Hello,

We sell servo drives to builders of packaging and handling machines, and want a motor under our own name to go with our 750 W drive. Please design an AC servo motor with a built-in holding brake, to be made for us under contract. We expect 30,000 a year. It is a middle-priced product: cost matters, but a returned motor costs us more.

It must give 750 W: 2.39 N m at 3000 rpm continuously and 7.16 N m for a few seconds, with a top speed of 5000 rpm. The drive is of the 220 V class and supplies 5.1 A, or 15.3 A at peak. It reads position over a 5 V serial line at 17 bits a turn. The brake must hold 2.5 N m with the power off and release on 24 V, less 10 percent, when hot.

Our customers' machines fix the front end: an 80 mm square flange, a 70 H7 bore that takes a pilot 3 mm high, and four M6 cap screws on a 90 mm circle, put in from behind the flange. The shaft is 19 h6, stands out 35 mm, and has a 6 x 6 x 25 key and an M6 end thread. A belt may pull 245 N across it at the middle of the key, and 98 N may act along it. Many motors bolt to gearboxes, so expect oil at the shaft.

Behind the mounting face we have 200 mm. No rigid part may stand more than 60 mm from the shaft's axis. Keep the mass under 4.5 kg and the rotor's inertia, brake included, under 1.5 kg cm². It should turn smoothly at low speed.

The motor meets washdown and dust, so we need IP65, at up to 40 °C. Power and signal leave on separate flying leads, at least 200 mm long, with plugs for our cable set. Nobody will regrease it.

Regards,
Product management, drives

**Design reasoning**

**What the numbers ask for**

The drive fixes the torque constant: 2.39 N m from 5.1 A and 7.16 N m from 15.3 A both need 0.47 N m/A. The belt load gives the bearings their case, and the brake must hold slightly more than rated torque. The flange, the screws behind it and the inertia limit decide the shape.

I start with the rotor. Torque follows diameter squared times length, and inertia follows the fourth power of diameter. A rotor 40.2 mm over its band and 55 mm long needs a shear stress in the gap of 7.16 / (2π × 0.0201² × 0.055) = 51 kPa at peak and 17 kPa rated, which strong magnets can give. As a solid steel cylinder it has about 1.1 kg cm². A 50 mm rotor of equal torque would be 36 mm long but have 1.7 kg cm², over the limit before the brake is added. The slim one wins.

**A body that lets four screws past**

The M6 screws sit 31.8 mm out in both directions, and their heads are 10 mm across. An 80 mm square body would bury them. A plain round body of 79.2 mm clears them, but round a 75 mm stator it leaves a 2.1 mm wall, too thin for lengthwise M4 threads. So the section is a cross of two bars, 80 by 52 mm, joined by a 79.2 mm circle. The heads pass with 0.4 mm to spare, and the M4 screws sit in the lobes at 35 and 22 mm from the centre lines. There is no room for a 12 mm washer under an M6 head. At 10 kN, usual for an 8.8 screw, the bare head presses the A380 with 10,000 / 44 = 230 MPa, past its yield of 160, so a lower tightening torque must be set.

This section is constant over 134.5 mm, so the housing is a sawn 6063-T6 extrusion, bored and tapped. A casting of that length with 1° of draft would need 2.3 mm a side bored away at one end. The shields and the encoder cover are short and full of pockets, so at this volume they are die-cast in A380, with machining kept to seats, faces and holes.

**Where the brake goes**

Behind the rear bearing, the brake would be easy to reach. But it is 32 mm long, so the encoder would hang that much further out on an overhung shaft and share its space with friction dust. I put the brake between rotor and rear bearing. The price is that replacing it means opening the motor.

From the mounting face, the front bearing lies at 8 to 22 mm, the stack at 35 to 90, the brake at 107 to 139, the rear bearing at 140 to 151, and the encoder under a cover that ends at 178.

**Windings**

Twelve teeth and ten poles allow one short coil on each tooth. With a one-piece sheet, a needle would have to wind through slot openings at the bore. I split the sheet instead: a star of teeth open to the outside, and a yoke pressed over it. Coils of 32 turns of 0.85 mm wire are wound aside on one-piece PBT bobbins and pushed on. The teeth are tied at the bore by 0.55 mm bridges, which saturate and cost some magnet flux. Four coils in series make 0.56 Ω a phase, so rated copper loss is 3 × 5.1² × 0.56 = 44 W cold. Epoxy fills the slots and end turns, which carries heat out and keeps brake dust off the wire. A ring-shaped board joins the coils in star.

The stack is 110 sheets of 0.5 mm, stamped. It is 0.09 mm larger than its bore and is shrunk in. At 80 K above room temperature aluminium outgrows steel by 11e-6 × 75 × 80 = 0.07 mm, so little grip is left, and a 3 mm pin in a groove of the yoke stops it turning.

Twelve teeth and ten poles cog every 6°. The magnets stand in two rows set 3° apart, so the main cogging term cancels. At 5000 rpm each 6 g magnet pulls outward with about 30 N. Epoxy and a 0.2 mm aramid band hold it: the band sees 10 × 30 / (2π) = 48 N, or 9 MPa.

**Shaft and bearings**

The belt pulls 34.5 mm ahead of the front bearing's middle, and the bearings are 130.5 mm apart. The rear one carries 245 × 34.5 / 130.5 = 65 N, the front one 310 N. Thrust and spring preload add up to 228 N along the 6204 in front. Its equivalent load is then about 0.56 × 310 + 1.9 × 228 = 610 N, good for some 50,000 h at 3000 rpm. It is fixed both ways by shoulders and circlips. The 6202 at the rear slides, pushed forward by a wave washer of 130 N, more than the 98 N thrust, so the shaft stays put at nominal sizes. But 0.2 mm of tolerance and 0.1 mm of heat leave about 100 N, so a stronger washer is needed. The C45 shaft sees about 10 MPa in bending at its front circlip groove; five times that at the notch is still far under its fatigue limit of some 250.

A 20 mm FKM lip seal runs at 5.2 m/s on a ground track, which must be hardened too (not in the model yet), with its spring toward the gearbox oil.

**Brake**

Six springs of 43.6 N press an armature on a friction disc, which bears on a fixed plate. Two faces at a mean radius of 23.25 mm and a friction of 0.25 give 2 × 0.25 × 262 × 0.02325 = 3.0 N m. Friction may fall to 0.21 before 2.5 N m is lost.

Release is harder. The gap is what remains of a 9.0 mm post after a 4.8 mm armature and a 4 mm disc: 0.2 mm, or 0.26 with each 0.02 mm off. At 0.26 the air gaps need about 248 ampere-turns to balance the springs. The coil of 1000 turns and 56 Ω, 100 K hotter and on 21.6 V, gives 277. The rest must feed the iron. So the three pieces that set the gap are ground, faced or turned to length, and this is a holding brake: a few hundredths of wear use up the margin.

**Encoder**

Heat moves the shaft about 0.1 mm against the housing at the rear, too much for an open disc with a fine gap. I buy a closed 17-bit optical unit with its own bearings. It sits on a 9 mm taper, and its spring plate takes up 0.5 mm either way.

**Two leads, one seal line**

The power lead enters a PA6 block on top of the housing, where two ribs clamp its jacket and a keyed plug joins it to the windings. Earth goes to its own screw on the housing. The encoder lead is held by a crimped ferrule set in resin in a small hood on the cover. O-rings of 1.5 mm, squeezed by a fifth, close the shields, cover and seal plate. Foam closes the block.

**Assembly and service**

The stator is shrunk in from the front and the front shield screwed on. Rotor, brake, rear bearing and rear shield go in from behind as one unit, on a guide against the magnets' pull. While the shaft is pressed into the front bearing, a tube backs the inner ring, so no force crosses the balls. Then come encoder, cover, leads and seal plate. With the cover off, the encoder comes away by a forcing thread, and its cores have slack to lay the cover aside.

**Check against the brief**

- Rated and peak torque: to be tested. I estimate 2.48 and 7.21 N m with magnets at 100 °C, so the peak has under 1 percent in hand; if it falls short, the stack must grow.
- Continuous 750 W at 40 °C: to be tested. There is no temperature sensor in the winding, so the drive must estimate heat from current; the buyer has yet to say whether it can.
- 5000 rpm on 220 V: to be tested. I estimate 147 V between phases at no load.
- Position, 17 bits on 5 V serial: bits and voltage met by the bought unit; the drive's protocol has still to be asked for.
- Brake, 2.5 N m: 3.0 calculated, to be tested with real friction. Hot release at 21.6 V: to be tested, with a thin margin; spring spread and wear must go into the sum, and may call for thicker coil wire. The disc's square has about 0.6° of play and the armature 0.3° on its posts, so a held load can shift by nearly 1°.
- Flange, pilot and screws: met in size. Shaft end: open, as a hub can use only 30 of the shaft's 35 mm before the seal's ramp. The buyer must say if that is enough; if not, the seal must run on 19 mm.
- 245 N and 98 N: met, but for the washer's preload.
- Length: met, 178 mm of 200. Distance from the axis: met, 54 mm of 60, at the corner of the encoder lead's hood.
- Mass: met, 3.8 kg of 4.5. Inertia: met by estimate, 1.3 kg cm² of 1.5.
- Smooth running, oil and IP65: to be tested.
- Leads of 200 mm: met, over 250. Their plugs' fit with the cable set: to be tested. No regreasing: sealed bearings, whose grease life when hot has to be worked out.
- Cost: not costed.

design.py (build123d, millimetres) builds the pieces and their assembly, and ends with product, the parts list, where each made piece names the folder of its shop programs. Its other words: bodies: what moves as one, the first standing still; joins: how the copies of a body hold; joints: a tree, each at 0 in the pose drawn; after: joints that move first; loose: taken away before the rest moves; stops: copies that meet at the end of a range; springs: their two ends; cables: drawn only; order: each copy with the way it comes from, and how far; show: about six seconds of the product at work; stands: false if it is held, hung or bolted down; mounted: what a wall, door or bench holds; in_place: wound, tied or threaded where it sits; carries: the load of its use; yearly: how many are made in a year; spec: the ratings, loads, sizes and flows of such a product; drives: what moves each axis; tools: tool points with their payload; tolerances: datums, sizes and fits that matter, by piece. Part 1 of 3:

FILE: design.py
"""AC servo motor, 80 mm frame, 750 W, with holding brake, oil seal and optical encoder.

Round pieces are built about z, which points to the motor's rear, with y up.
Names that end in _AT are stations along the shaft, measured back from the mounting face.
"""
import math

from build123d import *


# ---- Frame
FRAME = 80
LENGTH = 178
AXIS_HEIGHT = FRAME / 2
BAR = 52  # the body's section is a cross of two such bars
CORNER_D = 79.2  # across the relieved corners, which clear the heads of M6 mounting screws
EDGE_R, ROOT_R = 2.5, 1
FLANGE_T, FLANGE_R = 8, 7
BOLT_CIRCLE, BOLT_HOLE = 90, 6.6  # IEC 60072 style flange for M6
PILOT_D, PILOT_H, PILOT_CHAMFER = 70, 3, 0.7  # h7, for a 70 H7 bore
HOUSING_AT, REAR_AT, COVER_AT = 11.5, 146, 154.5
HOUSING_L = REAR_AT - HOUSING_AT
TIE_OUT, TIE_SIDE = 35, 22  # screws stand in the lobes of the cross, like a pinwheel
TIES = [(-TIE_OUT, TIE_SIDE), (-TIE_SIDE, -TIE_OUT), (TIE_OUT, -TIE_SIDE), (TIE_SIDE, TIE_OUT)]
COVER_TIES = [(x, -y) for x, y in TIES]
NOTCH_W, NOTCH_DEPTH = 9, 5.5
CORNER_NOTCH_R = 4.2

# ---- Shop allowances
STOCK = 0.5  # on cast faces that are machined
DRAFT, CORE_DRAFT = 1, 2
LEAD_IN, BREAK = 0.5, 0.3
SPIGOT_PLAY = 0.04
CLEAR_R = 60  # beyond the corners of any piece
M3_CLEAR, M4_CLEAR = 3.4, 4.5
TAP_DRILL = {2.5: 2.05, 3: 2.5, 4: 3.3, 6: 5}
PITCH = {2.5: 0.45, 3: 0.5, 4: 0.7, 6: 1}
CORD, GLAND_DEPTH, GLAND_W = 1.5, 1.2, 2  # O-rings and their grooves

# ---- Bearings (bore, outside, width, inner ring, outer ring)
FRONT_BEARING = (20, 47, 14, 28.6, 29.2)  # 6204-2RS
REAR_BEARING = (15, 35, 11, 21.4, 22)  # 6202-2RS
BALL, RACE_PLAY = 0.3, 0.05  # the balls' diameter is this share of outside less bore
FRONT_BEARING_AT, REAR_BEARING_AT = 8, 140
COLLAR_AT = FRONT_BEARING_AT + FRONT_BEARING[2]
BORE_CLIP_T, BORE_CLIP_SLOT, BORE_CLIP_GROOVE = 1.75, 1.85, 49.5  # DIN 472, 47
SHAFT_CLIP_T, SHAFT_CLIP_SLOT = 1.2, 1.3
SHAFT_CLIP, HUB_CLIP = (19, 4), (18, 3.9)  # groove and lug of DIN 471, 20 and 19
BEARING_PRESS = 0.006  # of the inner rings on the shaft: the middle of k5
BEARING_BOND = 0.02  # play for the retaining compound that fixes the front outer ring
WAVE_OD, WAVE_ID, WAVE_T, WAVE_HIGH = 34.6, 28.5, 0.5, 1.7  # 3 high when free; its 130 N outweigh the rated thrust

# ---- Front shield and seal plate
RECESS_D, PLATE_AT = 65, 5
PLATE_D, PLATE_T = 64.6, 3
PLATE_BOSS_D, PLATE_BOSS_H, PLATE_BOSS_R = 50, 7.5, 1
PLATE_SCREW_R, PLATE_SCREW_START = 28.5, 90
PLATE_PILOT_D, PLATE_PILOT_H = 41, 2.4
PLATE_MOUTH_D, PLATE_LIP_T = 24, 1.5
SEAL_OD, SEAL_W = 35, 7
PLATE_TAP, PLATE_DRILL = 6.5, 7.5
FRONT_SPIGOT_L, FRONT_GROOVE_AT = 5, 13
FRONT_WEB_AT, FRONT_POCKET_D = 8.5, 69
FRONT_HUB_D, FRONT_HUB_END = 55, 26
RIB_T, FRONT_RIB_END, BOSS_D = 2.5, 15, 7.5
LOBE_CORE_D, LOBE_CORE_DEPTH, FLANK_CORE_D, FLANK_CORE_DEPTH = 5.4, 9.5, 3.6, 7.5
FLANK_CORE_OUT, FLANK_CORE_SIDE = 37, 15.2

# ---- Housing
EXTRUDED_BORE, STATOR_D, REAR_BORE = 73, 75, 74
TIE_TAP, TIE_DRILL = 14, 16.5
WIRE_SLOT_AT, WIRE_SLOT_L, WIRE_SLOT_W = 115.5, 27, 11
LINING_T, LINING_H, LINING_SQUEEZE = 0.8, 3.6, 0.15  # the slot's grommet
LINING_EAR_AT, LINING_EAR = 112.5, (6, 3)  # two ears, which carry the winding socket
EARTH_AT, EARTH_ANGLE, EARTH_WASHER = 135, 150, (6.2, 3.1, 0.8)  # DIN 127 B
STATOR_PIN_AT, STATOR_PIN_D, STATOR_PIN_L, STATOR_PIN_PROUD = 79.5, 3, 5, 1.2
LABEL_AT, LABEL_L, LABEL_H, LABEL_T, LABEL_R = 117.5, 54, 29, 0.2, 1.5

# ---- Stator: a star of 12 teeth takes coils that are wound beforehand, and a yoke closes it
STACK_AT, SHEET, SHEETS = 35, 0.5, 110
STACK_L = SHEET * SHEETS
STACK_MID, STACK_END = STACK_AT + STACK_L / 2, STACK_AT + STACK_L
STATOR_SHRINK, TOOTH_PRESS, TOOTH_PLAY = 0.09, 0.04, 0.04
PIN_NOTCH_W, PIN_NOTCH_FLOOR = 3.2, 36.1  # for the pin that guides the stack in and holds it when the housing is hot
TEETH, STATOR_BORE = 12, 41
HALF_PITCH = 180 / TEETH
TOOTH_ANGLES = [2 * HALF_PITCH * k for k in range(TEETH)]
SLOT_SLOPE = math.tan(math.radians(HALF_PITCH))
TOOTH_W, SHOE_R, YOKE_R, TOOTH_END = 6, 21.5, 33.3, 34
BRIDGE_T, BRIDGE_L, SLOT_FILLET = 0.55, 4, 0.25
INSULATOR_WALL, INSULATOR_PLAY, INSULATOR_END_PLAY, INSULATOR_GAP = 0.8, 0.05, 0.4, 0.15
INSULATOR_R = INSULATOR_WALL / 2  # of its inside corners; the wire's own radius is larger, so they cost no winding room
GATE_TAB_W, GATE_TAB_PROUD = 5, 2  # a tab on the outer cheek stands out of the resin, and carries the gate in the open
TUBE_W, TUBE_L, TUBE_R = 7.8, 58.8, 1.5  # what the wire is wound on
INNER_CHEEK_L, OUTER_CHEEK_L, CHEEK_CROWN = 64, 68, 0.08
COIL_FROM, COIL_TO, COIL_GAP, COIL_PLAY = 22.45, 32.35, 0.28, 0.02  # holds layers of 10, 10, 7, 4 and 1 turns of 0.94 over the enamel
WIRE_D = 0.85
TERMINAL_R, TERMINAL_SIDE, TERMINAL_D, TERMINAL_L = 33.75, 3, 1, 7.5
TERMINAL_SUNK, TERMINAL_POST_H = 3, 4.2
TERMINAL_KNURL = (1.08, 0.5, 2)  # over its six ridges, from the foot, long: they cut into the hole without stretching it
RESIN_OD, RESIN_ID, RESIN_L, RESIN_BEVEL, RESIN_BAR = 71.6, 41.4, 71, (5.3, 2.5), (12.85, 3.6)
RING_AT = STACK_MID + RESIN_L / 2
RING_OD, RING_ID, BOARD_T = RESIN_OD, RESIN_ID, 1.6  # the rotor passes through it
TERMINAL_HOLE, PHASE_HOLE, PHASE_PAD_R = 1.4, 1.4, 23.5
PHASE_ANGLES = (72, 90, 108)  # U, V, W

# ---- Rotor: 10 poles in two staggered rows
POLES, STAGGER = 10, 3
ROW_L = STACK_L / 2
CORE_D, CORE_BORE, CORE_PRESS = 32.9, 22, 0.04
RIDGE_W, RIDGE_H = 0.8, 0.6
TAB_WAY_W, TAB_WAY_DEPTH, TAB_PLAY = 4, 1.3, 0.1  # a tab in each sheet keys it to the shaft
GLUE_LINE = 0.05
MAGNET_OD, MAGNET_EDGE, MAGNET_ARC = 39.8, 1.9, 32.5
BAND_T = 0.2
BALANCE_D, BALANCE_T = 38, 3
BALANCE_HOLE, BALANCE_HOLES, BALANCE_CIRCLE = 3, 8, 30

# ---- Shaft
SHAFT_D, SHAFT_OUT, SHAFT_USABLE = 19, 35, 30  # h6
SEAL_RAMP_L = 0.9  # leads the seal on, and stops a hub short of the seal plate
KEY_W, KEY_L, KEYWAY_DEPTH, HUB_KEYWAY_DEPTH = 6, 25, 3.5, 2.8  # DIN 6885 A
KEY_AT, KEYWAY_W = -19.5, KEY_W - 0.02  # P9
KEY_ANGLE = 150
END_TAP, END_DRILL = 20, 24  # M6
COLLAR_D = 26
CORE_AT = STACK_AT - BALANCE_T
HUB_AT, HUB_L, HUB_BORE, HUB_PRESS, HUB_KEY_L = 95, 15.7, 19, 0.03, 14
HUB_CLIP_LAND, WAIST_D = 1.5, 18.6
STUB_AT, STUB_D = 152, 9
TAPER_AT, TAPER, SHAFT_END = 157, 1 / 10, 166  # for an encoder with a 9 mm taper socket
STUB_TAP, STUB_DRILL = 8.5, 10  # M3

# ---- Brake
BRAKE_BACK_AT, BRAKE_D, BRAKE_L, BRAKE_BORE = 139, 68, 20, 21
BRAKE_FACE_AT = BRAKE_BACK_AT - BRAKE_L
POCKET_ID, POCKET_OD, POCKET_DEPTH, LEAD_SLOT_W = 37, 52, 15.5, 4.5
BRAKE_CIRCLE_R, SPRING_CIRCLE_R = 29.5, 30
POST_START, BRAKE_SCREW_ANGLES = 30, (75, 195, 330)  # the screws are unevenly set, so that the brake fits only with its leads up
POST_D, POST_BORE, POST_PLAY = 5, 3.2, 0.15
POST_TAP, POST_DRILL, BRAKE_TAP, BRAKE_DRILL = 6, 7.5, 9.2, 11
SPRINGS, SPRING_D, SPRING_WIRE, SPRING_COILS = 6, 5, 0.9, 10
SPRING_FITTED, SPRING_FREE, SPRING_POCKET = 14, 18.5, 5.3  # 43.6 N each: 3.1 N m at a friction of 0.25, 3.7 at 0.3
BRAKE_GAP, ARMATURE_T, DISC_T, BRAKE_PLATE_T = 0.2, 4.8, 4, 2.8
POST_L = BRAKE_GAP + ARMATURE_T + DISC_T
ARMATURE_AT = BRAKE_FACE_AT - BRAKE_GAP - ARMATURE_T
DISC_AT = ARMATURE_AT - DISC_T
BRAKE_PLATE_AT = DISC_AT - BRAKE_PLATE_T
DISC_D, FRICTION_ID, DISC_RELIEF = 53, 40, 0.3
DISC_BOSS_D, DISC_BOSS_L, DISC_LEAD_IN = 38, 5, 0.8  # reaches through the plate to the hub
HUB_SQUARE, HUB_CORNER_R, HUB_PLAY = 26, 4, 0.1
COUNTERSINK_D, SUNK_HEAD_D = 6.8, 6.72  # ISO 10642 M3
BOBBIN_L, BOBBIN_WALL, BOBBIN_PLAY, BOBBIN_CHEEK, BOBBIN_R = 15, 0.9, 0.2, 1.2, 0.6
BRAKE_COIL_OD = 51

# ---- Rear shield
REAR_T = COVER_AT - REAR_AT
REAR_NOTCH_FLOOR = 4
REAR_SPIGOT_L, REAR_GROOVE_FROM = 8.5, 4.5
BRAKE_SEAT = BRAKE_BACK_AT - REAR_AT
REGISTER_PLAY, REAR_POCKET_D, REAR_HUB_D = 0.15, 65, 43
REAR_HUB_END = REAR_BEARING_AT - REAR_AT
REAR_FLOOR = REAR_HUB_END + REAR_BEARING[2] + WAVE_HIGH
DECK_D, DECK_H, DECK_HOLE = 67.5, 2, 20  # carries the encoder; a press's ram reaches the shaft's rear shoulder through its hole
COVER_BORE, COVER_SPIGOT_L, COVER_GROOVE_FROM = 73, 4.5, 1.2
BRAKE_BOSS_D, DECK_TAP, DECK_DRILL, REAR_RIB_ANGLES = 8, 7, 8.5, (15, 135, 270)

# ---- Encoder: a closed unit on bearings of its own, whose spring plate takes up 0.5 either way along the shaft
DECK_AT = COVER_AT + DECK_H
ENCODER_D, ENCODER_LIFT, ENCODER_H = 48, 1.5, 17.5
ENCODER_SCREW_R, ENCODER_SCREW_START, SPRING_PLATE_T, SPRING_PLATE_W = 28.5, 45, 0.3, 7
QUILL_D, QUILL_L, QUILL_SOCKET_L, QUILL_GAP, FORCING_THREAD = 14, 12.5, 9.8, 0.3, 4
HARNESS_AT, SOCKET_Y, CONTACT_PITCH = 171.85, 23.5, 1.25
HARNESS_PLUG = (7.5, 5.7, 2.7, 3.2)  # JST GH, 5 ways: wide, long, high, inserted
LOOP_R, LOOP_PITCH, LOOP_BEND_R = 31.5, 0.9, 4.5  # the cores' service loop, once round the encoder

# ---- Encoder cover
COVER_H = LENGTH - COVER_AT
COVER_EDGE_R, COVER_NOTCH_FLOOR = 2, 19
COVER_WALL, COVER_ROOM_D, COVER_BORE_L = 2.5, 72, 4.8
COVER_CORE_D, COVER_CORE_DEPTH = 5, 19
HOOD_X, HOOD_W, HOOD_TOP, HOOD_L, HOOD_R = -14, 11.5, 51, 10, 2.5
HOOD_ROOT, HOOD_FLOOR, HOOD_ROOM, HOOD_GATE_W = 36.5, 41, (8, 6.6), 6.6  # a cup that is filled with resin
PASSAGE, PASSAGE_Z, PASSAGE_L = (5.8, 2.7), 6.75, 11
SIGNAL_LEAD_D, SIGNAL_LEAD_Y = 5.5, 45.5
SIGNAL_BUSH_T, SIGNAL_NOSE_D, SIGNAL_NOSE_L = 1.5, 7.8, 3.5
BUSH_SQUEEZE, BUSH_GRIP = 0.25, 0.3  # of the rubber bushes: in their gates on each side, and across their leads
FERRULE_FROM, FERRULE_D, FERRULE_L = 1.85, 7.6, 3  # crimped on the jacket, and too wide for the gate
POTTING_TOP, SIGNAL_CORE_D, SIGNAL_BEND_R = 50.5, 0.8, 2.5

# ---- Power block: x along the motor from its front wall, z up from its rim
BLOCK_AT, BLOCK_L, BLOCK_H, BLOCK_R = 71, 75, 11.2, 1.5
BLOCK_W, BLOCK_CORNER_R = 24, 2
BULGE_FROM, BULGE_L, BULGE_W = 26, 32, 27  # round the winding socket
BLOCK_WALL, BLOCK_ROOM_R, BLOCK_ROOF_R = 1.8, 1.1, 0.9  # inside corners: upright, and under the roof
PAD_T, PAD_FITTED, PAD_WEB, PAD_FRONT, PAD_RING_D = 1.5, 1, 3.1, 4.6, 8.6  # closed-cell foam
BLOCK_SCREWS = [(x, y) for x in (8, 64) for y in (-7.7, 7.7)]  # the front pair stands beside the lead's clamp
BLOCK_SCREW, BLOCK_SEAT_T, BLOCK_WELL_D, BLOCK_BOSS_D = 2.5, 4.3, 5.6, 7.4
LIMITER_D, LIMITER_BORE = 4, 2.9  # the screws tighten on brass limiters
POWER_LEAD_D, POWER_LEAD_Z, ARCH_W = 7.4, 4.9, 9
ARCH_FLARE = 0.3  # leans the flanks of the gate, where the mould's halves shut on each other
POWER_NOSE_L, POWER_NOSE_TAPER, BUSH_FLANGE_W, BUSH_FLANGE_T = 9, 3, 13, 1.5
CLAMP_L, CLAMP_W, CLAMP_H, CLAMP_PIN_PLAY = 7.2, 6.4, 3.4, 0.1
JAW_PLACES, JAW_T, JAW_BITE = (6.5, 10.5), 1.4, 0.7  # two ribs press the lead's jacket into its clamp
JACKET_IN, PHASE_D, BRAKE_CORE_D, CORE_BEND = 13, 1.6, 1.3, 3.05  # the bends' radius is in diameters
WINDING_SOCKET_AT, WINDING_SOCKET, WINDING_PLUG, WAY_PITCH = 100, (17.2, 17, 5.6), (15.8, 14, 4.2, 6), 3
SOCKET_SQUEEZE, BRAKE_LEADS_AT = 0.5, 125

# ---- Shipping cap
CAP_WALL, CAP_GRIP, CAP_DRAFT, CAP_EDGE_R = 0.9, 0.25, 0.6, 0.8
CAP_L, CAP_AT = 32.3, -3.8  # its mouth stands just clear of the seal plate
CAP_RIDGE_W, CAP_RIDGE_TOP = 8, 13.3
CAP_COLLAR_D, CAP_RIM_W, CAP_RIM_H = 35, 1, 0.4
CAP_PIP_D, CAP_PIP_H = 3, 0.3  # at the gate
CAP_MOUTH_D, CAP_MOUTH_L = 20.5, 1.6  # clears the shaft's shoulder


# ---------------------------------------------------------------- helpers

def polar(r, angle):
    return r * math.cos(math.radians(angle)), r * math.sin(math.radians(angle))


def circle_of(r, count, start=0):
    return [polar(r, start + 360 / count * k) for k in range(count)]


def turned_by(point, angle):
    c, s = polar(1, angle)
    return point[0] * c - point[1] * s, point[0] * s + point[1] * c


def level(z):
    return Plane.XY.offset(z)


def half_section(points):
    """A closed outline of (radius, z), to be revolved."""
    with BuildSketch(Plane.XZ) as section:
        with BuildLine():
            Polyline(*points, close=True)
        make_face()
    return section.sketch


def drill(spots, d, z_from, z_to):
    with Locations(*[(x, y, (z_from + z_to) / 2) for x, y in spots]):
        Cylinder(d / 2, abs(z_to - z_from), mode=Mode.SUBTRACT)


def tap(spots, size, z, thread, hole):
    """Blind tapped holes from level z; depths are negative toward the front."""
    drill(spots, size, z, z + thread)
    drill(spots, TAP_DRILL[size], z, z + hole)


def body_outline(z=0):
    """The cross with relieved corners that runs from the flange to the cover."""
    with BuildSketch(level(z)) as outline:
        Circle(CORNER_D / 2)
        Rectangle(FRAME, BAR)
        Rectangle(BAR, FRAME)
        fillet([v for v in outline.vertices() if math.hypot(v.X, v.Y) > FRAME / 2 + 1], EDGE_R)
        fillet([v for v in outline.vertices() if math.hypot(v.X, v.Y) < FRAME / 2], ROOT_R)
    return outline.sketch


def corner_notches(spots, z):
    """Open pockets for screw heads, which take the tips off four lobes."""
    size = 2 * NOTCH_W
    with BuildSketch(level(z)) as notches:
        for x, y in spots:
            shift = size / 2 - CORNER_NOTCH_R
            with Locations((x + math.copysign(shift, x), y + math.copysign(shift, y))):
                RectangleRounded(size, size, CORNER_NOTCH_R)
    return notches.sketch


def spokes(r, angles):
    return Locations(*[Location(polar(r, angle), angle) for angle in angles])


def ribs(z, r_from, r_to, angles):
    with BuildSketch(level(z)) as webs:
        with spokes((r_from + r_to) / 2, angles):
            Rectangle(r_to - r_from, RIB_T)
    return webs.sketch


def rounds(z, d, spots=((0, 0),)):
    with BuildSketch(level(z)) as discs:
        with Locations(*spots):
            Circle(d / 2)
    return discs.sketch


def washer(outside, bore, z=0):
    with BuildSketch(level(z)) as ring:
        Circle(outside / 2)
        Circle(bore / 2, mode=Mode.SUBTRACT)
    return ring.sketch


def edges_at(builder, z, within=CLEAR_R):
    """The edges that lie at level z, inside a radius."""
    level_edges = builder.edges().filter_by_position(Axis.Z, z - 0.01, z + 0.01)
    return [e for e in level_edges if abs(e.start_point().Z - z) < 0.01 and math.hypot(e.center().X, e.center().Y) < within]


def groove(bottom_d, top_d, z, width):
    return half_section([(bottom_d / 2, z), (top_d / 2, z), (top_d / 2, z + width), (bottom_d / 2, z + width)])


# ---------------------------------------------------------------- front shield

PLATE_SCREWS = circle_of(PLATE_SCREW_R, 3, PLATE_SCREW_START)
BOLTS = circle_of(BOLT_CIRCLE / 2, 4, 45)
FLANK_CORES = [turned_by((FLANK_CORE_OUT, side * FLANK_CORE_SIDE), 90 * k) for k in range(4) for side in (-1, 1)]
FRONT_SPIGOT_END = HOUSING_AT + FRONT_SPIGOT_L
FRONT_SPIGOT_R = (STATOR_D - SPIGOT_PLAY) / 2
FRONT_SEAT_R = (FRONT_BEARING[1] + BEARING_BOND) / 2
PLATE_GLAND_R = PLATE_PILOT_D / 2 + GLAND_W
# Turned contours, (radius, z), each from the face where its tool enters
FRONT_PILOT = [(PILOT_D / 2 - PILOT_CHAMFER, -PILOT_H), (PILOT_D / 2, PILOT_CHAMFER - PILOT_H), (PILOT_D / 2, 0), (CLEAR_R, 0)]
FRONT_RECESS = [(RECESS_D / 2 + BREAK, -PILOT_H), (RECESS_D / 2, BREAK - PILOT_H), (RECESS_D / 2, PLATE_AT), (PLATE_GLAND_R, PLATE_AT),
                (PLATE_GLAND_R, PLATE_AT + GLAND_DEPTH), (PLATE_PILOT_D / 2, PLATE_AT + GLAND_DEPTH), (PLATE_PILOT_D / 2, FRONT_WEB_AT + STOCK)]
FRONT_SPIGOT = [(FRONT_POCKET_D / 2 - 1, FRONT_SPIGOT_END), (FRONT_SPIGOT_R - LEAD_IN, FRONT_SPIGOT_END), (FRONT_SPIGOT_R, FRONT_SPIGOT_END - LEAD_IN),
                (FRONT_SPIGOT_R, HOUSING_AT), (CLEAR_R, HOUSING_AT)]
FRONT_SEAT = [(FRONT_SEAT_R + LEAD_IN, FRONT_HUB_END), (FRONT_SEAT_R, FRONT_HUB_END - LEAD_IN), (FRONT_SEAT_R, FRONT_BEARING_AT), (PLATE_PILOT_D / 2 - 1, FRONT_BEARING_AT)]


def front_shield_casting():
    with BuildPart() as casting:
        with BuildSketch(level(FLANGE_T)):
            RectangleRounded(FRAME, FRAME, FLANGE_R)
        extrude(amount=-FLANGE_T - STOCK, taper=DRAFT)
        extrude(body_outline(FLANGE_T), HOUSING_AT + STOCK - FLANGE_T, taper=DRAFT)
        extrude(rounds(0, PILOT_D + 2 * STOCK), -PILOT_H - STOCK, taper=CORE_DRAFT)
        extrude(rounds(HOUSING_AT, STATOR_D + 2 * STOCK), FRONT_SPIGOT_L + STOCK, taper=CORE_DRAFT)
        # Ribbed pocket round the bearing hub
        extrude(rounds(FRONT_SPIGOT_END + STOCK, FRONT_POCKET_D), FRONT_WEB_AT - FRONT_SPIGOT_END - STOCK, taper=CORE_DRAFT, mode=Mode.SUBTRACT)
        extrude(rounds(FRONT_WEB_AT, FRONT_HUB_D), FRONT_HUB_END + STOCK - FRONT_WEB_AT, taper=CORE_DRAFT)
        fillet(edges_at(casting, FRONT_WEB_AT), ROOT_R)
        extrude(ribs(FRONT_WEB_AT, FRONT_HUB_D / 2 - 1, FRONT_POCKET_D / 2 + 1, range(PLATE_SCREW_START % 60, 360, 60)), FRONT_RIB_END - 1 - FRONT_WEB_AT, taper=CORE_DRAFT)
        extrude(rounds(FRONT_WEB_AT, BOSS_D, PLATE_SCREWS), FRONT_RIB_END - FRONT_WEB_AT, taper=CORE_DRAFT)
        # Cored recess and bearing seat
        extrude(rounds(-PILOT_H - STOCK, RECESS_D - STOCK), PILOT_H + PLATE_AT, taper=CORE_DRAFT, mode=Mode.SUBTRACT)
        extrude(rounds(FRONT_HUB_END + STOCK, FRONT_BEARING[1] - STOCK), FRONT_BEARING_AT - FRONT_HUB_END, taper=1.5 * DRAFT, mode=Mode.SUBTRACT)
        extrude(rounds(FRONT_BEARING_AT + STOCK, PLATE_PILOT_D - 2 * STOCK), PLATE_AT - FRONT_BEARING_AT - 2 * STOCK, taper=CORE_DRAFT, mode=Mode.SUBTRACT)
        # Cored lobes
        extrude(rounds(HOUSING_AT + STOCK, LOBE_CORE_D, COVER_TIES), -LOBE_CORE_DEPTH, taper=2 * CORE_DRAFT, mode=Mode.SUBTRACT)
        extrude(rounds(HOUSING_AT + STOCK, FLANK_CORE_D, FLANK_CORES), -LOBE_CORE_DEPTH, taper=CORE_DRAFT, mode=Mode.SUBTRACT)
        # Notches for the screw heads
        with BuildSketch(level(-STOCK)):
            with PolarLocations(0, 4):
                with Locations((TIE_OUT + NOTCH_W / 2, -TIE_SIDE)):
                    SlotCenterToCenter(NOTCH_W, NOTCH_W)
        extrude(amount=NOTCH_DEPTH + STOCK, taper=CORE_DRAFT, mode=Mode.SUBTRACT)
    return casting.part


def make_front_shield():
    with BuildPart() as shield:
        add(front_shield_casting())
        ahead, behind = -PILOT_H - 1, FRONT_HUB_END + 1
        revolve(half_section([*FRONT_RECESS[::-1], *FRONT_PILOT, (CLEAR_R, ahead), (0, ahead), (0, FRONT_RECESS[-1][1])]), Axis.Z, mode=Mode.SUBTRACT)
        revolve(half_section([*FRONT_SEAT[::-1], (FRONT_SPIGOT[0][0], FRONT_HUB_END), *FRONT_SPIGOT, (CLEAR_R, behind), (FRONT_SEAT[-1][0], behind)]), Axis.Z, mode=Mode.SUBTRACT)
        revolve(groove(STATOR_D - 2 * GLAND_DEPTH, FRAME, FRONT_GROOVE_AT, GLAND_W), Axis.Z, mode=Mode.SUBTRACT)
        revolve(groove(PLATE_PILOT_D, BORE_CLIP_GROOVE, COLLAR_AT, BORE_CLIP_SLOT), Axis.Z, mode=Mode.SUBTRACT)
        drill(BOLTS, BOLT_HOLE, 0, FLANGE_T)
        drill(TIES, M4_CLEAR, 0, HOUSING_AT)
        tap(PLATE_SCREWS, 3, PLATE_AT, PLATE_TAP, PLATE_DRILL)
    return shield.part


PLATE_PILOT_R = (PLATE_PILOT_D - SPIGOT_PLAY) / 2
SEAL_FLOOR = PLATE_LIP_T - PLATE_BOSS_H
PLATE_BACK = [(PLATE_PILOT_R - LEAD_IN, PLATE_PILOT_H), (PLATE_PILOT_R, PLATE_PILOT_H - LEAD_IN), (PLATE_PILOT_R, 0), (PLATE_D / 2 + 1, 0)]
PLATE_BORE = [(SEAL_OD / 2 + BREAK, PLATE_PILOT_H), (SEAL_OD / 2, PLATE_PILOT_H - 1), (SEAL_OD / 2, SEAL_FLOOR), (PLATE_MOUTH_D / 2 - 1, SEAL_FLOOR)]


def seal_plate_casting():
    with BuildPart() as casting:
        extrude(rounds(STOCK, PLATE_D), -PLATE_T - STOCK, taper=CORE_DRAFT)
        extrude(rounds(-PLATE_T, PLATE_BOSS_D + STOCK), PLATE_T - PLATE_BOSS_H, taper=CORE_DRAFT)
        fillet(casting.edges().filter_by(GeomType.CIRCLE).sort_by(Axis.Z)[0], PLATE_BOSS_R)
        fillet(min(edges_at(casting, -PLATE_T), key=lambda edge: edge.radius), LEAD_IN)
        extrude(rounds(STOCK, PLATE_PILOT_D + 2 * STOCK), PLATE_PILOT_H, taper=CORE_DRAFT)
        extrude(rounds(PLATE_PILOT_H + STOCK, SEAL_OD - STOCK), SEAL_FLOOR - PLATE_PILOT_H, taper=CORE_DRAFT, mode=Mode.SUBTRACT)
        extrude(rounds(SEAL_FLOOR + STOCK, PLATE_MOUTH_D), -PLATE_LIP_T - STOCK, taper=2 * CORE_DRAFT, mode=Mode.SUBTRACT)
    return casting.part


def make_seal_plate():
    """z = 0 is the face that seats in the front shield."""
    with BuildPart() as plate:
        add(seal_plate_casting())
        behind = PLATE_PILOT_H + 1
        revolve(half_section([*PLATE_BORE[::-1], *PLATE_BACK, (PLATE_BACK[-1][0], behind), (PLATE_BORE[-1][0], behind)]), Axis.Z, mode=Mode.SUBTRACT)
        drill(PLATE_SCREWS, M3_CLEAR, -PLATE_T, 0)
    return plate.part


# ---------------------------------------------------------------- housing

STATOR_STOP = STACK_END - HOUSING_AT
HOUSING_BORE = [(STATOR_D / 2 + LEAD_IN, 0), (STATOR_D / 2, 1), (STATOR_D / 2, STATOR_STOP), (REAR_BORE / 2, STATOR_STOP),
                (REAR_BORE / 2, HOUSING_L - 1), (REAR_BORE / 2 + LEAD_IN, HOUSING_L)]
BLOCK_TAPS = [(y, BLOCK_AT + x - HOUSING_AT) for x, y in BLOCK_SCREWS]  # (x, z) on the top face
SOCKET_Z = FRAME + PAD_FITTED + BLOCK_H - BLOCK_WALL - WINDING_SOCKET[2] / 2  # the socket lies against the block's roof


def make_housing():
    with BuildPart() as housing:
        extrude(body_outline(), HOUSING_L)
        revolve(half_section([*HOUSING_BORE, (0, HOUSING_L), (0, 0)]), Axis.Z, mode=Mode.SUBTRACT)
        tap(TIES, 4, 0, TIE_TAP, TIE_DRILL)
        tap(TIES, 4, HOUSING_L, -TIE_TAP, -TIE_DRILL)
        # Wire slot, tapped holes and the stator pin's hole, under the power block
        with BuildSketch(Plane.XZ.offset(-FRAME / 2)):
            with Locations((0, WIRE_SLOT_AT - HOUSING_AT)):
                SlotOverall(WIRE_SLOT_L, WIRE_SLOT_W, rotation=90)
            with Locations(*BLOCK_TAPS):
                Circle(BLOCK_SCREW / 2)
            with Locations((0, EARTH_AT - HOUSING_AT)):
                Circle(3 / 2)
            with Locations((0, STATOR_PIN_AT - HOUSING_AT)):
                Circle(STATOR_PIN_D / 2)
        extrude(amount=FRAME / 8, mode=Mode.SUBTRACT)
    return housing.part


def make_slot_grommet():
    """Lines the wire slot and hangs on two ears, which press the winding socket to the block's roof; z = 0 is the housing's top."""
    ear_h = SOCKET_Z - WINDING_SOCKET[2] / 2 - FRAME + SOCKET_SQUEEZE
    with BuildPart() as grommet:
        with BuildSketch():
            SlotOverall(WIRE_SLOT_L + 2 * LINING_SQUEEZE, WIRE_SLOT_W + 2 * LINING_SQUEEZE)
            SlotOverall(WIRE_SLOT_L - 2 * LINING_T, WIRE_SLOT_W - 2 * LINING_T, mode=Mode.SUBTRACT)
        extrude(amount=-LINING_H)
        with BuildSketch():
            with Locations(*[(LINING_EAR_AT - WIRE_SLOT_AT, side * ((WIRE_SLOT_W + LINING_EAR[1]) / 2 - LINING_T)) for side in (-1, 1)]):
                RectangleRounded(*LINING_EAR, 0.5)
        extrude(amount=ear_h, taper=CORE_DRAFT)
    return grommet.part


def make_label():
    with BuildPart() as label:
        with BuildSketch():
            RectangleRounded(LABEL_L, LABEL_H, LABEL_R)
        extrude(amount=LABEL_T)
    return label.part


# ---------------------------------------------------------------- stator

BRIDGE_R, TOOTH_TIP = STATOR_BORE / 2 + BRIDGE_T, TOOTH_END + TOOTH_PRESS / 2
SHOE_TIP = SHOE_R * SLOT_SLOPE - BRIDGE_L / 2 / math.cos(math.radians(HALF_PITCH))
# One flank of the slot beside the tooth on +x, from the bridge to beyond the tooth's end
SLOT_FLANK = [turned_by((BRIDGE_R, -BRIDGE_L / 2), HALF_PITCH), (SHOE_R, SHOE_TIP), (SHOE_R, TOOTH_W / 2), (TOOTH_TIP + 2, TOOTH_W / 2)]
SLOT = SLOT_FLANK + [turned_by((u, -v), 2 * HALF_PITCH) for u, v in SLOT_FLANK[::-1]]


def stator_slot():
    with BuildSketch() as slot:
        Polygon(*SLOT, align=None)
        fillet(slot.vertices(), SLOT_FILLET)
    return slot.sketch


def tooth_polygon(r):
    """A flat across each tooth."""
    with BuildSketch() as flats:
        RegularPolygon(r, TEETH, major_radius=False, rotation=HALF_PITCH)
    return flats.sketch


def make_stator_lamination():
    """Twelve teeth, open to the outside and tied at the bore by thin bridges, which saturate."""
    with BuildPart() as lamination:
        with BuildSketch():
            add(tooth_polygon(TOOTH_TIP))
            Circle(STATOR_BORE / 2, mode=Mode.SUBTRACT)
            with PolarLocations(0, TEETH):
                add(stator_slot(), mode=Mode.SUBTRACT)
        extrude(amount=SHEET)
    return lamination.part


def make_yoke_lamination():
    with BuildPart() as lamination:
        with BuildSketch():
            Circle((STATOR_D + STATOR_SHRINK) / 2)
            add(tooth_polygon(YOKE_R), mode=Mode.SUBTRACT)
            with PolarLocations(TOOTH_END, TEETH):
                Rectangle(TOOTH_W, TOOTH_W + TOOTH_PLAY, align=(Align.MAX, Align.CENTER), mode=Mode.SUBTRACT)
            with Locations((0, PIN_NOTCH_FLOOR)):
                Rectangle(PIN_NOTCH_W, PIN_NOTCH_W, align=(Align.CENTER, Align.MIN), mode=Mode.SUBTRACT)
        extrude(amount=SHEET)
    return lamination.part


INSULATOR_FROM, INSULATOR_TO = SHOE_R + INSULATOR_PLAY, YOKE_R - INSULATOR_PLAY
WINDING_FROM, WINDING_TO = INSULATOR_FROM + INSULATOR_WALL, INSULATOR_TO - INSULATOR_WALL
TERMINAL_SPOTS = [(TERMINAL_R, -TERMINAL_SIDE), (TERMINAL_R, TERMINAL_SIDE)]
TERMINAL_FOOT = OUTER_CHEEK_L / 2 - TERMINAL_SUNK
GATE_TAB_END = -RESIN_L / 2 - GATE_TAB_PROUD


def insulator_outside():
    """Tube, cheeks, gate tab and terminal posts for the tooth on +x; z = 0 is the middle of the stack. The cheeks are crowned for draft."""
    post_w = TERMINAL_D + 2 * INSULATOR_WALL
    with BuildPart() as outside:
        with BuildSketch(Plane.YZ.offset(INSULATOR_FROM)):
            RectangleRounded(TUBE_W, TUBE_L, TUBE_R)
        extrude(amount=INSULATOR_TO - INSULATOR_FROM)
        for back, face, crown, long in ((INSULATOR_FROM, WINDING_FROM, CHEEK_CROWN, INNER_CHEEK_L), (INSULATOR_TO, WINDING_TO, -CHEEK_CROWN, OUTER_CHEEK_L)):
            half = min(back, face) * SLOT_SLOPE - INSULATOR_GAP
            with BuildSketch():
                Polygon((back, half), (back, -half), (face, -half), (face + crown, 0), (face, half), align=None)
            extrude(amount=long / 2, both=True)
        with Locations((INSULATOR_TO, 0, GATE_TAB_END)):
            Box(INSULATOR_WALL, GATE_TAB_W, -GATE_TAB_END - OUTER_CHEEK_L / 2, align=(Align.MAX, Align.CENTER, Align.MIN))
        with Locations(*[(u, v, OUTER_CHEEK_L / 2) for u, v in TERMINAL_SPOTS]):
            Box(post_w, post_w, TERMINAL_POST_H, align=(Align.CENTER, Align.CENTER, Align.MAX))
    return outside.part


def round_the_tube(builder, *places):
    """The edges that run round the tube or its bore, at these places along the tooth."""
    near = 2 * CHEEK_CROWN
    boxes = [(edge, edge.bounding_box()) for edge in builder.edges()]
    return [edge for edge, box in boxes for u in places
            if u - near < box.min.X and box.max.X < u + near and max(box.max.Y, -box.min.Y) < TUBE_W / 2 + near and max(box.max.Z, -box.min.Z) < TUBE_L / 2 + near]


def make_tooth_insulator():
    """A bobbin in one piece, so that no seam lies between wire and tooth. Its bore widens from the middle, for draft."""
    middle, half = (INSULATOR_FROM + INSULATOR_TO) / 2, (INSULATOR_TO - INSULATOR_FROM) / 2
    with BuildPart() as insulator:
        add(insulator_outside())
        fillet(round_the_tube(insulator, WINDING_FROM, WINDING_TO), INSULATOR_R)
        with BuildSketch(Plane.YZ.offset(middle)):
            RectangleRounded(TOOTH_W + 2 * INSULATOR_PLAY, STACK_L + 2 * INSULATOR_END_PLAY, INSULATOR_R)
        extrude(amount=half, both=True, taper=-DRAFT / 2, mode=Mode.SUBTRACT)
        fillet([edge for u in (INSULATOR_FROM, INSULATOR_TO) for edge in round_the_tube(insulator, u)], INSULATOR_R + INSULATOR_WALL)
        drill(TERMINAL_SPOTS, TERMINAL_D, TERMINAL_FOOT, OUTER_CHEEK_L / 2)
    return insulator.part


def coil_outside(u_from, u_to):
    """The winding as a solid wedge, with its two ends wrapped round the terminals."""
    wrap_z, rise_r = (OUTER_CHEEK_L + RESIN_L) / 4 - WIRE_D / 2, COIL_TO - 1
    with BuildPart() as outside:
        for u in (u_from, u_to):
            build = u * SLOT_SLOPE - COIL_GAP - TUBE_W / 2
            with BuildSketch(Plane.YZ.offset(u)):
                RectangleRounded(TUBE_W + 2 * build, TUBE_L + 2 * build, TUBE_R + build)
        loft(ruled=True)
        with Locations(*[(rise_r, v, wrap_z) for _, v in TERMINAL_SPOTS]):
            Box(WIRE_D, WIRE_D, 2 * WIRE_D, align=(Align.MIN, Align.CENTER, Align.MAX))
            Box(TERMINAL_R - rise_r, WIRE_D, WIRE_D, align=(Align.MIN, Align.CENTER, Align.MIN))
        extrude(rounds(wrap_z, TERMINAL_D + 2 * WIRE_D, TERMINAL_SPOTS), WIRE_D)
    return outside.part


def make_coil():
    """32 turns, laid in layers on the insulator before it goes on its tooth."""
    with BuildPart() as coil:
        add(coil_outside(COIL_FROM, COIL_TO))
        with BuildSketch(Plane.YZ):
            RectangleRounded(TUBE_W + 2 * COIL_PLAY, TUBE_L + 2 * COIL_PLAY, TUBE_R + COIL_PLAY)
        extrude(amount=YOKE_R, mode=Mode.SUBTRACT)
        fillet(round_the_tube(coil, COIL_FROM, COIL_TO), WIRE_D / 2)
        drill(TERMINAL_SPOTS, TERMINAL_D + 2 * COIL_PLAY, TERMINAL_FOOT, RESIN_L / 2)
    return coil.part


TERMINALS = [turned_by(spot, angle) for angle in TOOTH_ANGLES for spot in TERMINAL_SPOTS]
PHASE_PADS = [polar(PHASE_PAD_R, angle) for angle in PHASE_ANGLES]


def make_stator_potting():
    """Epoxy, cast under vacuum round the end turns and through the slots: solid insulation between the phases and to the iron."""
    face, end, (bevel_r, bevel_z) = STACK_L / 2, RESIN_L / 2, RESIN_BEVEL
    with BuildPart() as potting:
        revolve(half_section([(RESIN_ID / 2, face), (RESIN_OD / 2, face), (RESIN_OD / 2, end), (RESIN_ID / 2 + bevel_r, end), (RESIN_ID / 2, end - bevel_z)]), Axis.Z)
        mirror(about=Plane.XY)
        with BuildSketch():
            with PolarLocations(BRIDGE_R, TEETH, HALF_PITCH):
                Rectangle(*RESIN_BAR, align=(Align.MIN, Align.CENTER))
        extrude(amount=face, both=True)
        for inside in (insulator_outside(), coil_outside(WINDING_FROM - INSULATOR_PLAY, WINDING_TO + INSULATOR_PLAY)):
            with PolarLocations(0, TEETH):
                add(inside, mode=Mode.SUBTRACT)
        drill(TERMINALS, TERMINAL_D, TERMINAL_FOOT, end)
    return potting.part


def make_connection_ring():
    with BuildPart() as ring:
        extrude(washer(RING_OD, RING_ID), BOARD_T)
        drill(TERMINALS, TERMINAL_HOLE, 0, BOARD_T)
        drill(PHASE_PADS, PHASE_HOLE, 0, BOARD_T)
    return ring.part


# ---------------------------------------------------------------- rotor

def step(d_from, d_to, z, edge=LEAD_IN):
    """A shoulder of the shaft at z, with its outer edge chamfered."""
    if d_to > d_from:
        return [(d_from / 2, z), (d_to / 2 - edge, z), (d_to / 2, z + edge)]
    return [(d_from / 2, z - edge), (d_from / 2 - edge, z), (d_to / 2, z)]


SEAL_TRACK_AT = SHAFT_USABLE - SHAFT_OUT
CORE_SEAT_D, HUB_SEAT_D = CORE_BORE + CORE_PRESS, HUB_BORE + HUB_PRESS
FRONT_JOURNAL_D, REAR_JOURNAL_D = FRONT_BEARING[0] + BEARING_PRESS, REAR_BEARING[0] + BEARING_PRESS
HUB_END = HUB_AT + HUB_L
HUB_SEAT_END = HUB_END + SHAFT_CLIP_SLOT + HUB_CLIP_LAND
SHAFT_CLIP_AT = FRONT_BEARING_AT - SHAFT_CLIP_SLOT
SHAFT_FRONT = [(SHAFT_D / 2 - LEAD_IN, -SHAFT_OUT), (SHAFT_D / 2, LEAD_IN - SHAFT_OUT), (SHAFT_D / 2, SEAL_TRACK_AT), (FRONT_JOURNAL_D / 2, SEAL_TRACK_AT + SEAL_RAMP_L),
               *step(FRONT_JOURNAL_D, COLLAR_D, COLLAR_AT, BREAK)]
SHAFT_REAR = [*step(COLLAR_D, CORE_SEAT_D, CORE_AT, BREAK), *step(CORE_SEAT_D, HUB_SEAT_D, HUB_AT), (HUB_SEAT_D / 2, HUB_SEAT_END), (WAIST_D / 2, HUB_SEAT_END + 1),
              *step(WAIST_D, REAR_JOURNAL_D, REAR_BEARING_AT, BREAK), *step(REAR_JOURNAL_D, STUB_D, STUB_AT), (STUB_D / 2, TAPER_AT),
              ((STUB_D - TAPER * (SHAFT_END - TAPER_AT - BREAK)) / 2, SHAFT_END - BREAK), ((STUB_D - TAPER * (SHAFT_END - TAPER_AT)) / 2 - BREAK, SHAFT_END)]
KEYWAYS = [(KEY_AT, KEY_L, KEYWAY_W, SHAFT_D / 2 - KEYWAY_DEPTH), (HUB_AT + HUB_L / 2, HUB_KEY_L, KEYWAY_W, HUB_BORE / 2 - KEYWAY_DEPTH),
           ((STACK_AT + HUB_AT) / 2, HUB_AT - STACK_AT + TAB_WAY_W, TAB_WAY_W, CORE_BORE / 2 - TAB_WAY_DEPTH)]  # middle, length, width, floor


def make_shaft():
    """The keyways, for load, brake hub and rotor stacks, all face +x."""
    with BuildPart() as shaft:
        revolve(half_section([(0, -SHAFT_OUT), *SHAFT_FRONT, *SHAFT_REAR, (0, SHAFT_END)]), Axis.Z)
        for (bottom_d, _), z in ((SHAFT_CLIP, SHAFT_CLIP_AT), (HUB_CLIP, HUB_END)):
            revolve(groove(bottom_d, COLLAR_D, z, SHAFT_CLIP_SLOT), Axis.Z, mode=Mode.SUBTRACT)
        for middle, long, wide, floor in KEYWAYS:
            with BuildSketch(Plane.YZ.offset(floor)):
                with Locations((0, middle)):
                    SlotOverall(long, wide, rotation=90)
            extrude(amount=KEY_W, mode=Mode.SUBTRACT)
        tap([(0, 0)], 6, -SHAFT_OUT, END_TAP, END_DRILL)
        tap([(0, 0)], 3, SHAFT_END, -STUB_TAP, -STUB_DRILL)
    return shaft.part


def make_rotor_lamination():
    """The poles stand half the stagger off the tab, so the second stack is the first turned over."""
    with BuildPart() as lamination:
        with BuildSketch():
            add(washer(CORE_D, CORE_BORE))
            with PolarLocations(CORE_D / 2, POLES, 180 / POLES + STAGGER / 2):
                Rectangle(2 * RIDGE_H, RIDGE_W)  # ridges that space the magnets
            with Locations((CORE_BORE / 2 - TAB_WAY_DEPTH + 2 * TAB_PLAY, 0)):
                Rectangle(2 * TAB_WAY_DEPTH, TAB_WAY_W - TAB_PLAY, align=(Align.MIN, Align.CENTER))
        extrude(amount=SHEET)
    return lamination.part


def make_magnet():
    """Crowned, so that the flux is nearly a sine."""
    seat, half = CORE_D / 2 + GLUE_LINE, MAGNET_ARC / 2
    with BuildPart() as magnet:
        with BuildSketch():
            with BuildLine():
                ThreePointArc(polar(seat, -half), (seat, 0), polar(seat, half))
                ThreePointArc(polar(seat + MAGNET_EDGE, -half), (MAGNET_OD / 2, 0), polar(seat + MAGNET_EDGE, half))
                for side in (-half, half):
                    Line(polar(seat, side), polar(seat + MAGNET_EDGE, side))
            make_face()
        extrude(amount=ROW_L)
    return magnet.part


def make_magnet_band():
    with BuildPart() as band:
        extrude(washer(MAGNET_OD + 2 * BAND_T, MAGNET_OD), STACK_L)
    return band.part


def make_balance_ring():
    with BuildPart() as ring:
        extrude(washer(BALANCE_D, CORE_BORE), BALANCE_T)
        drill(circle_of(BALANCE_CIRCLE / 2, BALANCE_HOLES), BALANCE_HOLE, 0, BALANCE_T)  # take the balancing putty
    return ring.part


# ---------------------------------------------------------------- brake

POSTS = circle_of(BRAKE_CIRCLE_R, 3, POST_START)
SPRING_SPOTS = circle_of(SPRING_CIRCLE_R, SPRINGS)
BRAKE_SCREWS = [polar(BRAKE_CIRCLE_R, angle) for angle in BRAKE_SCREW_ANGLES]
SPRING_DEPTH = SPRING_FITTED - BRAKE_GAP
HUB_MOUTH = [(HUB_BORE / 2 + LEAD_IN, 0), (HUB_BORE / 2, LEAD_IN)]


def coil_pocket(z=0):
    with BuildSketch(level(z)) as pocket:
        add(washer(POCKET_OD, POCKET_ID))
        with Locations((0, (POCKET_ID + POCKET_OD) / 4)):
            Rectangle(LEAD_SLOT_W, BRAKE_D / 4, align=(Align.CENTER, Align.MIN))  # way out for the leads
    return pocket.sketch


def make_brake_body():
    """z = 0 is the pole face."""
    with BuildPart() as body:
        extrude(washer(BRAKE_D, BRAKE_BORE), BRAKE_L)
        extrude(coil_pocket(), POCKET_DEPTH, mode=Mode.SUBTRACT)
        drill(SPRING_SPOTS, SPRING_POCKET, 0, SPRING_DEPTH)
        tap(POSTS, 3, 0, POST_TAP, POST_DRILL)
        tap(BRAKE_SCREWS, 4, BRAKE_L, -BRAKE_TAP, -BRAKE_DRILL)
    return body.part


BOBBIN_BORE = POCKET_ID + BOBBIN_PLAY
BOBBIN_CORE_R = BOBBIN_BORE / 2 + BOBBIN_WALL
BOBBIN_RIM_R = (POCKET_OD - 2 * BOBBIN_PLAY) / 2


def make_brake_bobbin():
    """The bore widens from the middle, and the cheeks thin toward their rims, for draft."""
    mouth = BOBBIN_BORE / 2 + BOBBIN_L / 2 * math.tan(math.radians(DRAFT / 2))
    half = [(mouth, 0), (BOBBIN_RIM_R, 0), (BOBBIN_RIM_R, BOBBIN_WALL), (BOBBIN_CORE_R, BOBBIN_CHEEK)]
    with BuildPart() as bobbin:
        revolve(half_section([*half, *[(r, BOBBIN_L - z) for r, z in half[::-1]], (BOBBIN_BORE / 2, BOBBIN_L / 2)]), Axis.Z)
        for r, corner_r in ((BOBBIN_CORE_R, BOBBIN_R), (mouth, BOBBIN_R + BOBBIN_WALL)):
            fillet([edge for edge in bobbin.edges().filter_by(GeomType.CIRCLE) if abs(edge.radius - r) < 0.01], corner_r)
    return bobbin.part


def make_brake_coil():
    with BuildPart() as coil:
        extrude(washer(BRAKE_COIL_OD, 2 * (BOBBIN_CORE_R + COIL_PLAY), BOBBIN_CHEEK), BOBBIN_L - 2 * BOBBIN_CHEEK)
        fillet(coil.edges().filter_by(GeomType.CIRCLE).group_by(SortBy.RADIUS)[0], BOBBIN_R)
    return coil.part


def make_brake_spring():
    with BuildPart() as spring:
        extrude(washer(SPRING_D, SPRING_D - 2 * SPRING_WIRE), SPRING_FITTED)
    return spring.part


def make_brake_post():
    with BuildPart() as post:
        extrude(washer(POST_D, POST_BORE), POST_L)
        chamfer(post.edges().filter_by(GeomType.CIRCLE).group_by(SortBy.RADIUS)[-1], BREAK)
    return post.part


def make_armature():
    with BuildPart() as armature:
        with BuildSketch():
            add(washer(BRAKE_D, BRAKE_BORE))
            with PolarLocations(BRAKE_CIRCLE_R + POST_D, 3, POST_START):
                SlotCenterToCenter(2 * POST_D, POST_D + POST_PLAY, mode=Mode.SUBTRACT)  # forks that ride on the posts
        extrude(amount=ARMATURE_T)
    return armature.part


def make_brake_plate():
    with BuildPart() as plate:
        extrude(washer(BRAKE_D, FRICTION_ID), BRAKE_PLATE_T)
        with Locations(*[Location((x, y, 0), (180, 0, 0)) for x, y in POSTS]):
            CounterSinkHole(M3_CLEAR / 2, COUNTERSINK_D / 2, counter_sink_angle=90)
    return plate.part


def hub_square(play=0, z=0):
    with BuildSketch(level(z)) as square:
        RectangleRounded(HUB_SQUARE + play, HUB_SQUARE + play, HUB_CORNER_R + play / 2, rotation=45)
    return square.sketch


def friction_pressing(stock=0):
    """The disc without its square; stock is what each lining has before it is faced to thickness."""
    with BuildPart() as pressing:
        extrude(rounds(DISC_T / 2, DISC_D), DISC_T / 2 + stock, both=True)
        drill([(0, 0)], FRICTION_ID, -stock, DISC_RELIEF)
        drill([(0, 0)], FRICTION_ID, DISC_T - DISC_RELIEF, DISC_T + stock)
        extrude(rounds(DISC_RELIEF, DISC_BOSS_D), -DISC_BOSS_L - DISC_RELIEF, taper=DRAFT)
        extrude(hub_square(HUB_PLAY + DISC_LEAD_IN, -DISC_BOSS_L), DISC_LEAD_IN + BREAK, taper=35, mode=Mode.SUBTRACT)
    return pressing.part

def make_friction_disc():
    with BuildPart() as disc:
        add(friction_pressing())
        extrude(hub_square(HUB_PLAY, -DISC_BOSS_L), DISC_BOSS_L + DISC_T, mode=Mode.SUBTRACT)
    return disc.part


def hub_bore(d):
    with BuildSketch() as bore:
        Circle(d / 2)
        Rectangle(HUB_BORE / 2 + HUB_KEYWAY_DEPTH, KEY_W, align=(Align.MIN, Align.CENTER))
    return bore.sketch


def make_brake_hub():
    with BuildPart() as hub:
        extrude(hub_square(), HUB_L)
        extrude(hub_bore(HUB_BORE), HUB_L, mode=Mode.SUBTRACT)
        revolve(half_section([(0, 0), *HUB_MOUTH, (0, LEAD_IN)]), Axis.Z, mode=Mode.SUBTRACT)
    return hub.part


# ---------------------------------------------------------------- rear shield

ENCODER_SCREW_ANGLES = (ENCODER_SCREW_START, ENCODER_SCREW_START + 180)
ENCODER_SCREWS = [polar(ENCODER_SCREW_R, angle) for angle in ENCODER_SCREW_ANGLES]
DECK_TOP, COVER_SPIGOT_END = REAR_T + DECK_H, REAR_T + COVER_SPIGOT_L
REAR_SPIGOT_R, COVER_SPIGOT_R = (REAR_BORE - SPIGOT_PLAY) / 2, (COVER_BORE - SPIGOT_PLAY) / 2
REGISTER_R = (BRAKE_D + REGISTER_PLAY) / 2
REAR_SPIGOT = [(REAR_SPIGOT_R - LEAD_IN, -REAR_SPIGOT_L), (REAR_SPIGOT_R, LEAD_IN - REAR_SPIGOT_L), (REAR_SPIGOT_R, 0), (CLEAR_R, 0)]
REAR_SEATS = [(REGISTER_R + BREAK, -REAR_SPIGOT_L), (REGISTER_R, BREAK - REAR_SPIGOT_L), (REGISTER_R, BRAKE_SEAT), (REAR_HUB_D / 2 + 2, BRAKE_SEAT),
              (REAR_HUB_D / 2 + 2, REAR_HUB_END), (REAR_BEARING[1] / 2 + LEAD_IN, REAR_HUB_END), (REAR_BEARING[1] / 2, REAR_HUB_END + LEAD_IN),
              (REAR_BEARING[1] / 2, REAR_FLOOR), (DECK_HOLE / 2, REAR_FLOOR), (DECK_HOLE / 2, DECK_TOP + STOCK)]
COVER_SPIGOT = [(COVER_SPIGOT_R - LEAD_IN, COVER_SPIGOT_END), (COVER_SPIGOT_R, COVER_SPIGOT_END - LEAD_IN), (COVER_SPIGOT_R, REAR_T), (CLEAR_R, REAR_T)]
REAR_DECK = [(DECK_D / 2 + BREAK, COVER_SPIGOT_END), (DECK_D / 2, COVER_SPIGOT_END - BREAK), (DECK_D / 2, DECK_TOP), (DECK_HOLE / 2 - 1, DECK_TOP)]


def rear_shield_casting():
    with BuildPart() as casting:
        extrude(body_outline(-STOCK), REAR_T + 2 * STOCK, taper=DRAFT)
        extrude(rounds(REAR_T, COVER_BORE + 2 * STOCK), COVER_SPIGOT_L + STOCK, taper=CORE_DRAFT)
        extrude(rounds(COVER_SPIGOT_END + STOCK, DECK_D - STOCK), DECK_TOP - COVER_SPIGOT_END, taper=CORE_DRAFT, mode=Mode.SUBTRACT)
        extrude(rounds(0, REAR_BORE + 3 * STOCK), -REAR_SPIGOT_L - STOCK, taper=CORE_DRAFT)
        extrude(corner_notches(TIES, REAR_T + STOCK), REAR_NOTCH_FLOOR - REAR_T - STOCK, taper=CORE_DRAFT, mode=Mode.SUBTRACT)
        extrude(rounds(-STOCK, FLANK_CORE_D, FLANK_CORES), FLANK_CORE_DEPTH, taper=CORE_DRAFT, mode=Mode.SUBTRACT)
        # Ribbed pocket round the bearing hub, with bosses for brake and encoder
        extrude(rounds(-REAR_SPIGOT_L - STOCK, REAR_POCKET_D + 1), REAR_FLOOR + REAR_SPIGOT_L + STOCK, taper=CORE_DRAFT, mode=Mode.SUBTRACT)
        extrude(rounds(REAR_FLOOR, REAR_HUB_D), REAR_HUB_END - STOCK - REAR_FLOOR, taper=CORE_DRAFT)
        fillet(edges_at(casting, REAR_FLOOR), ROOT_R)
        extrude(ribs(REAR_FLOOR, REAR_HUB_D / 2 - 1, REAR_POCKET_D / 2 + 1, (*BRAKE_SCREW_ANGLES, *REAR_RIB_ANGLES)), REAR_HUB_END + 2 - REAR_FLOOR, taper=CORE_DRAFT)
        for r, angles, wide, end in ((BRAKE_CIRCLE_R, BRAKE_SCREW_ANGLES, BRAKE_BOSS_D, BRAKE_SEAT - STOCK),
                                     (ENCODER_SCREW_R, ENCODER_SCREW_ANGLES, BOSS_D, DECK_TOP - DECK_DRILL - 2.5)):
            with BuildSketch(level(REAR_FLOOR)):
                with spokes(r + 1.5, angles):
                    SlotCenterToCenter(3, wide)  # runs into the rim
            extrude(amount=end - REAR_FLOOR, taper=CORE_DRAFT)
        extrude(rounds(DECK_TOP + STOCK, M4_CLEAR - STOCK, BRAKE_SCREWS), -LOBE_CORE_DEPTH, taper=CORE_DRAFT, mode=Mode.SUBTRACT)
        extrude(rounds(REAR_HUB_END - STOCK, REAR_BEARING[1] - STOCK), REAR_FLOOR - REAR_HUB_END, taper=CORE_DRAFT, mode=Mode.SUBTRACT)
        extrude(rounds(REAR_FLOOR - STOCK, DECK_HOLE - 2 * STOCK), DECK_TOP + 2 * STOCK - REAR_FLOOR, taper=CORE_DRAFT, mode=Mode.SUBTRACT)
    return casting.part


def make_rear_shield():
    """z = 0 is the face that seats on the housing."""
    with BuildPart() as shield:
        add(rear_shield_casting())
        ahead, behind = -REAR_SPIGOT_L - 1, COVER_SPIGOT_END + 1
        revolve(half_section([*REAR_SEATS[::-1], *REAR_SPIGOT, (CLEAR_R, ahead), (0, ahead), (0, REAR_SEATS[-1][1])]), Axis.Z, mode=Mode.SUBTRACT)
        revolve(half_section([(0, DECK_TOP), *REAR_DECK[::-1], *COVER_SPIGOT, (CLEAR_R, behind), (0, behind)]), Axis.Z, mode=Mode.SUBTRACT)
        revolve(groove(REAR_BORE - 2 * GLAND_DEPTH, FRAME, -REAR_GROOVE_FROM, GLAND_W), Axis.Z, mode=Mode.SUBTRACT)
        revolve(groove(COVER_BORE - 2 * GLAND_DEPTH, FRAME, REAR_T + COVER_GROOVE_FROM, GLAND_W), Axis.Z, mode=Mode.SUBTRACT)
        drill(TIES, M4_CLEAR, 0, REAR_T)
        drill(COVER_TIES, 3, 0, REAR_T)
        drill(BRAKE_SCREWS, M4_CLEAR, BRAKE_SEAT, DECK_TOP)
        tap(ENCODER_SCREWS, 3, DECK_TOP, -DECK_TAP, -DECK_DRILL)
    return shield.part


# ---------------------------------------------------------------- encoder cover

COVER_SEAT = [(COVER_BORE / 2 + BREAK, 0), (COVER_BORE / 2, 1), (COVER_BORE / 2, COVER_BORE_L), (COVER_ROOM_D / 2 - 1, COVER_BORE_L)]
JACKET_POTTED = FERRULE_FROM + FERRULE_L
SIGNAL_DROP = JACKET_POTTED + SIGNAL_BEND_R
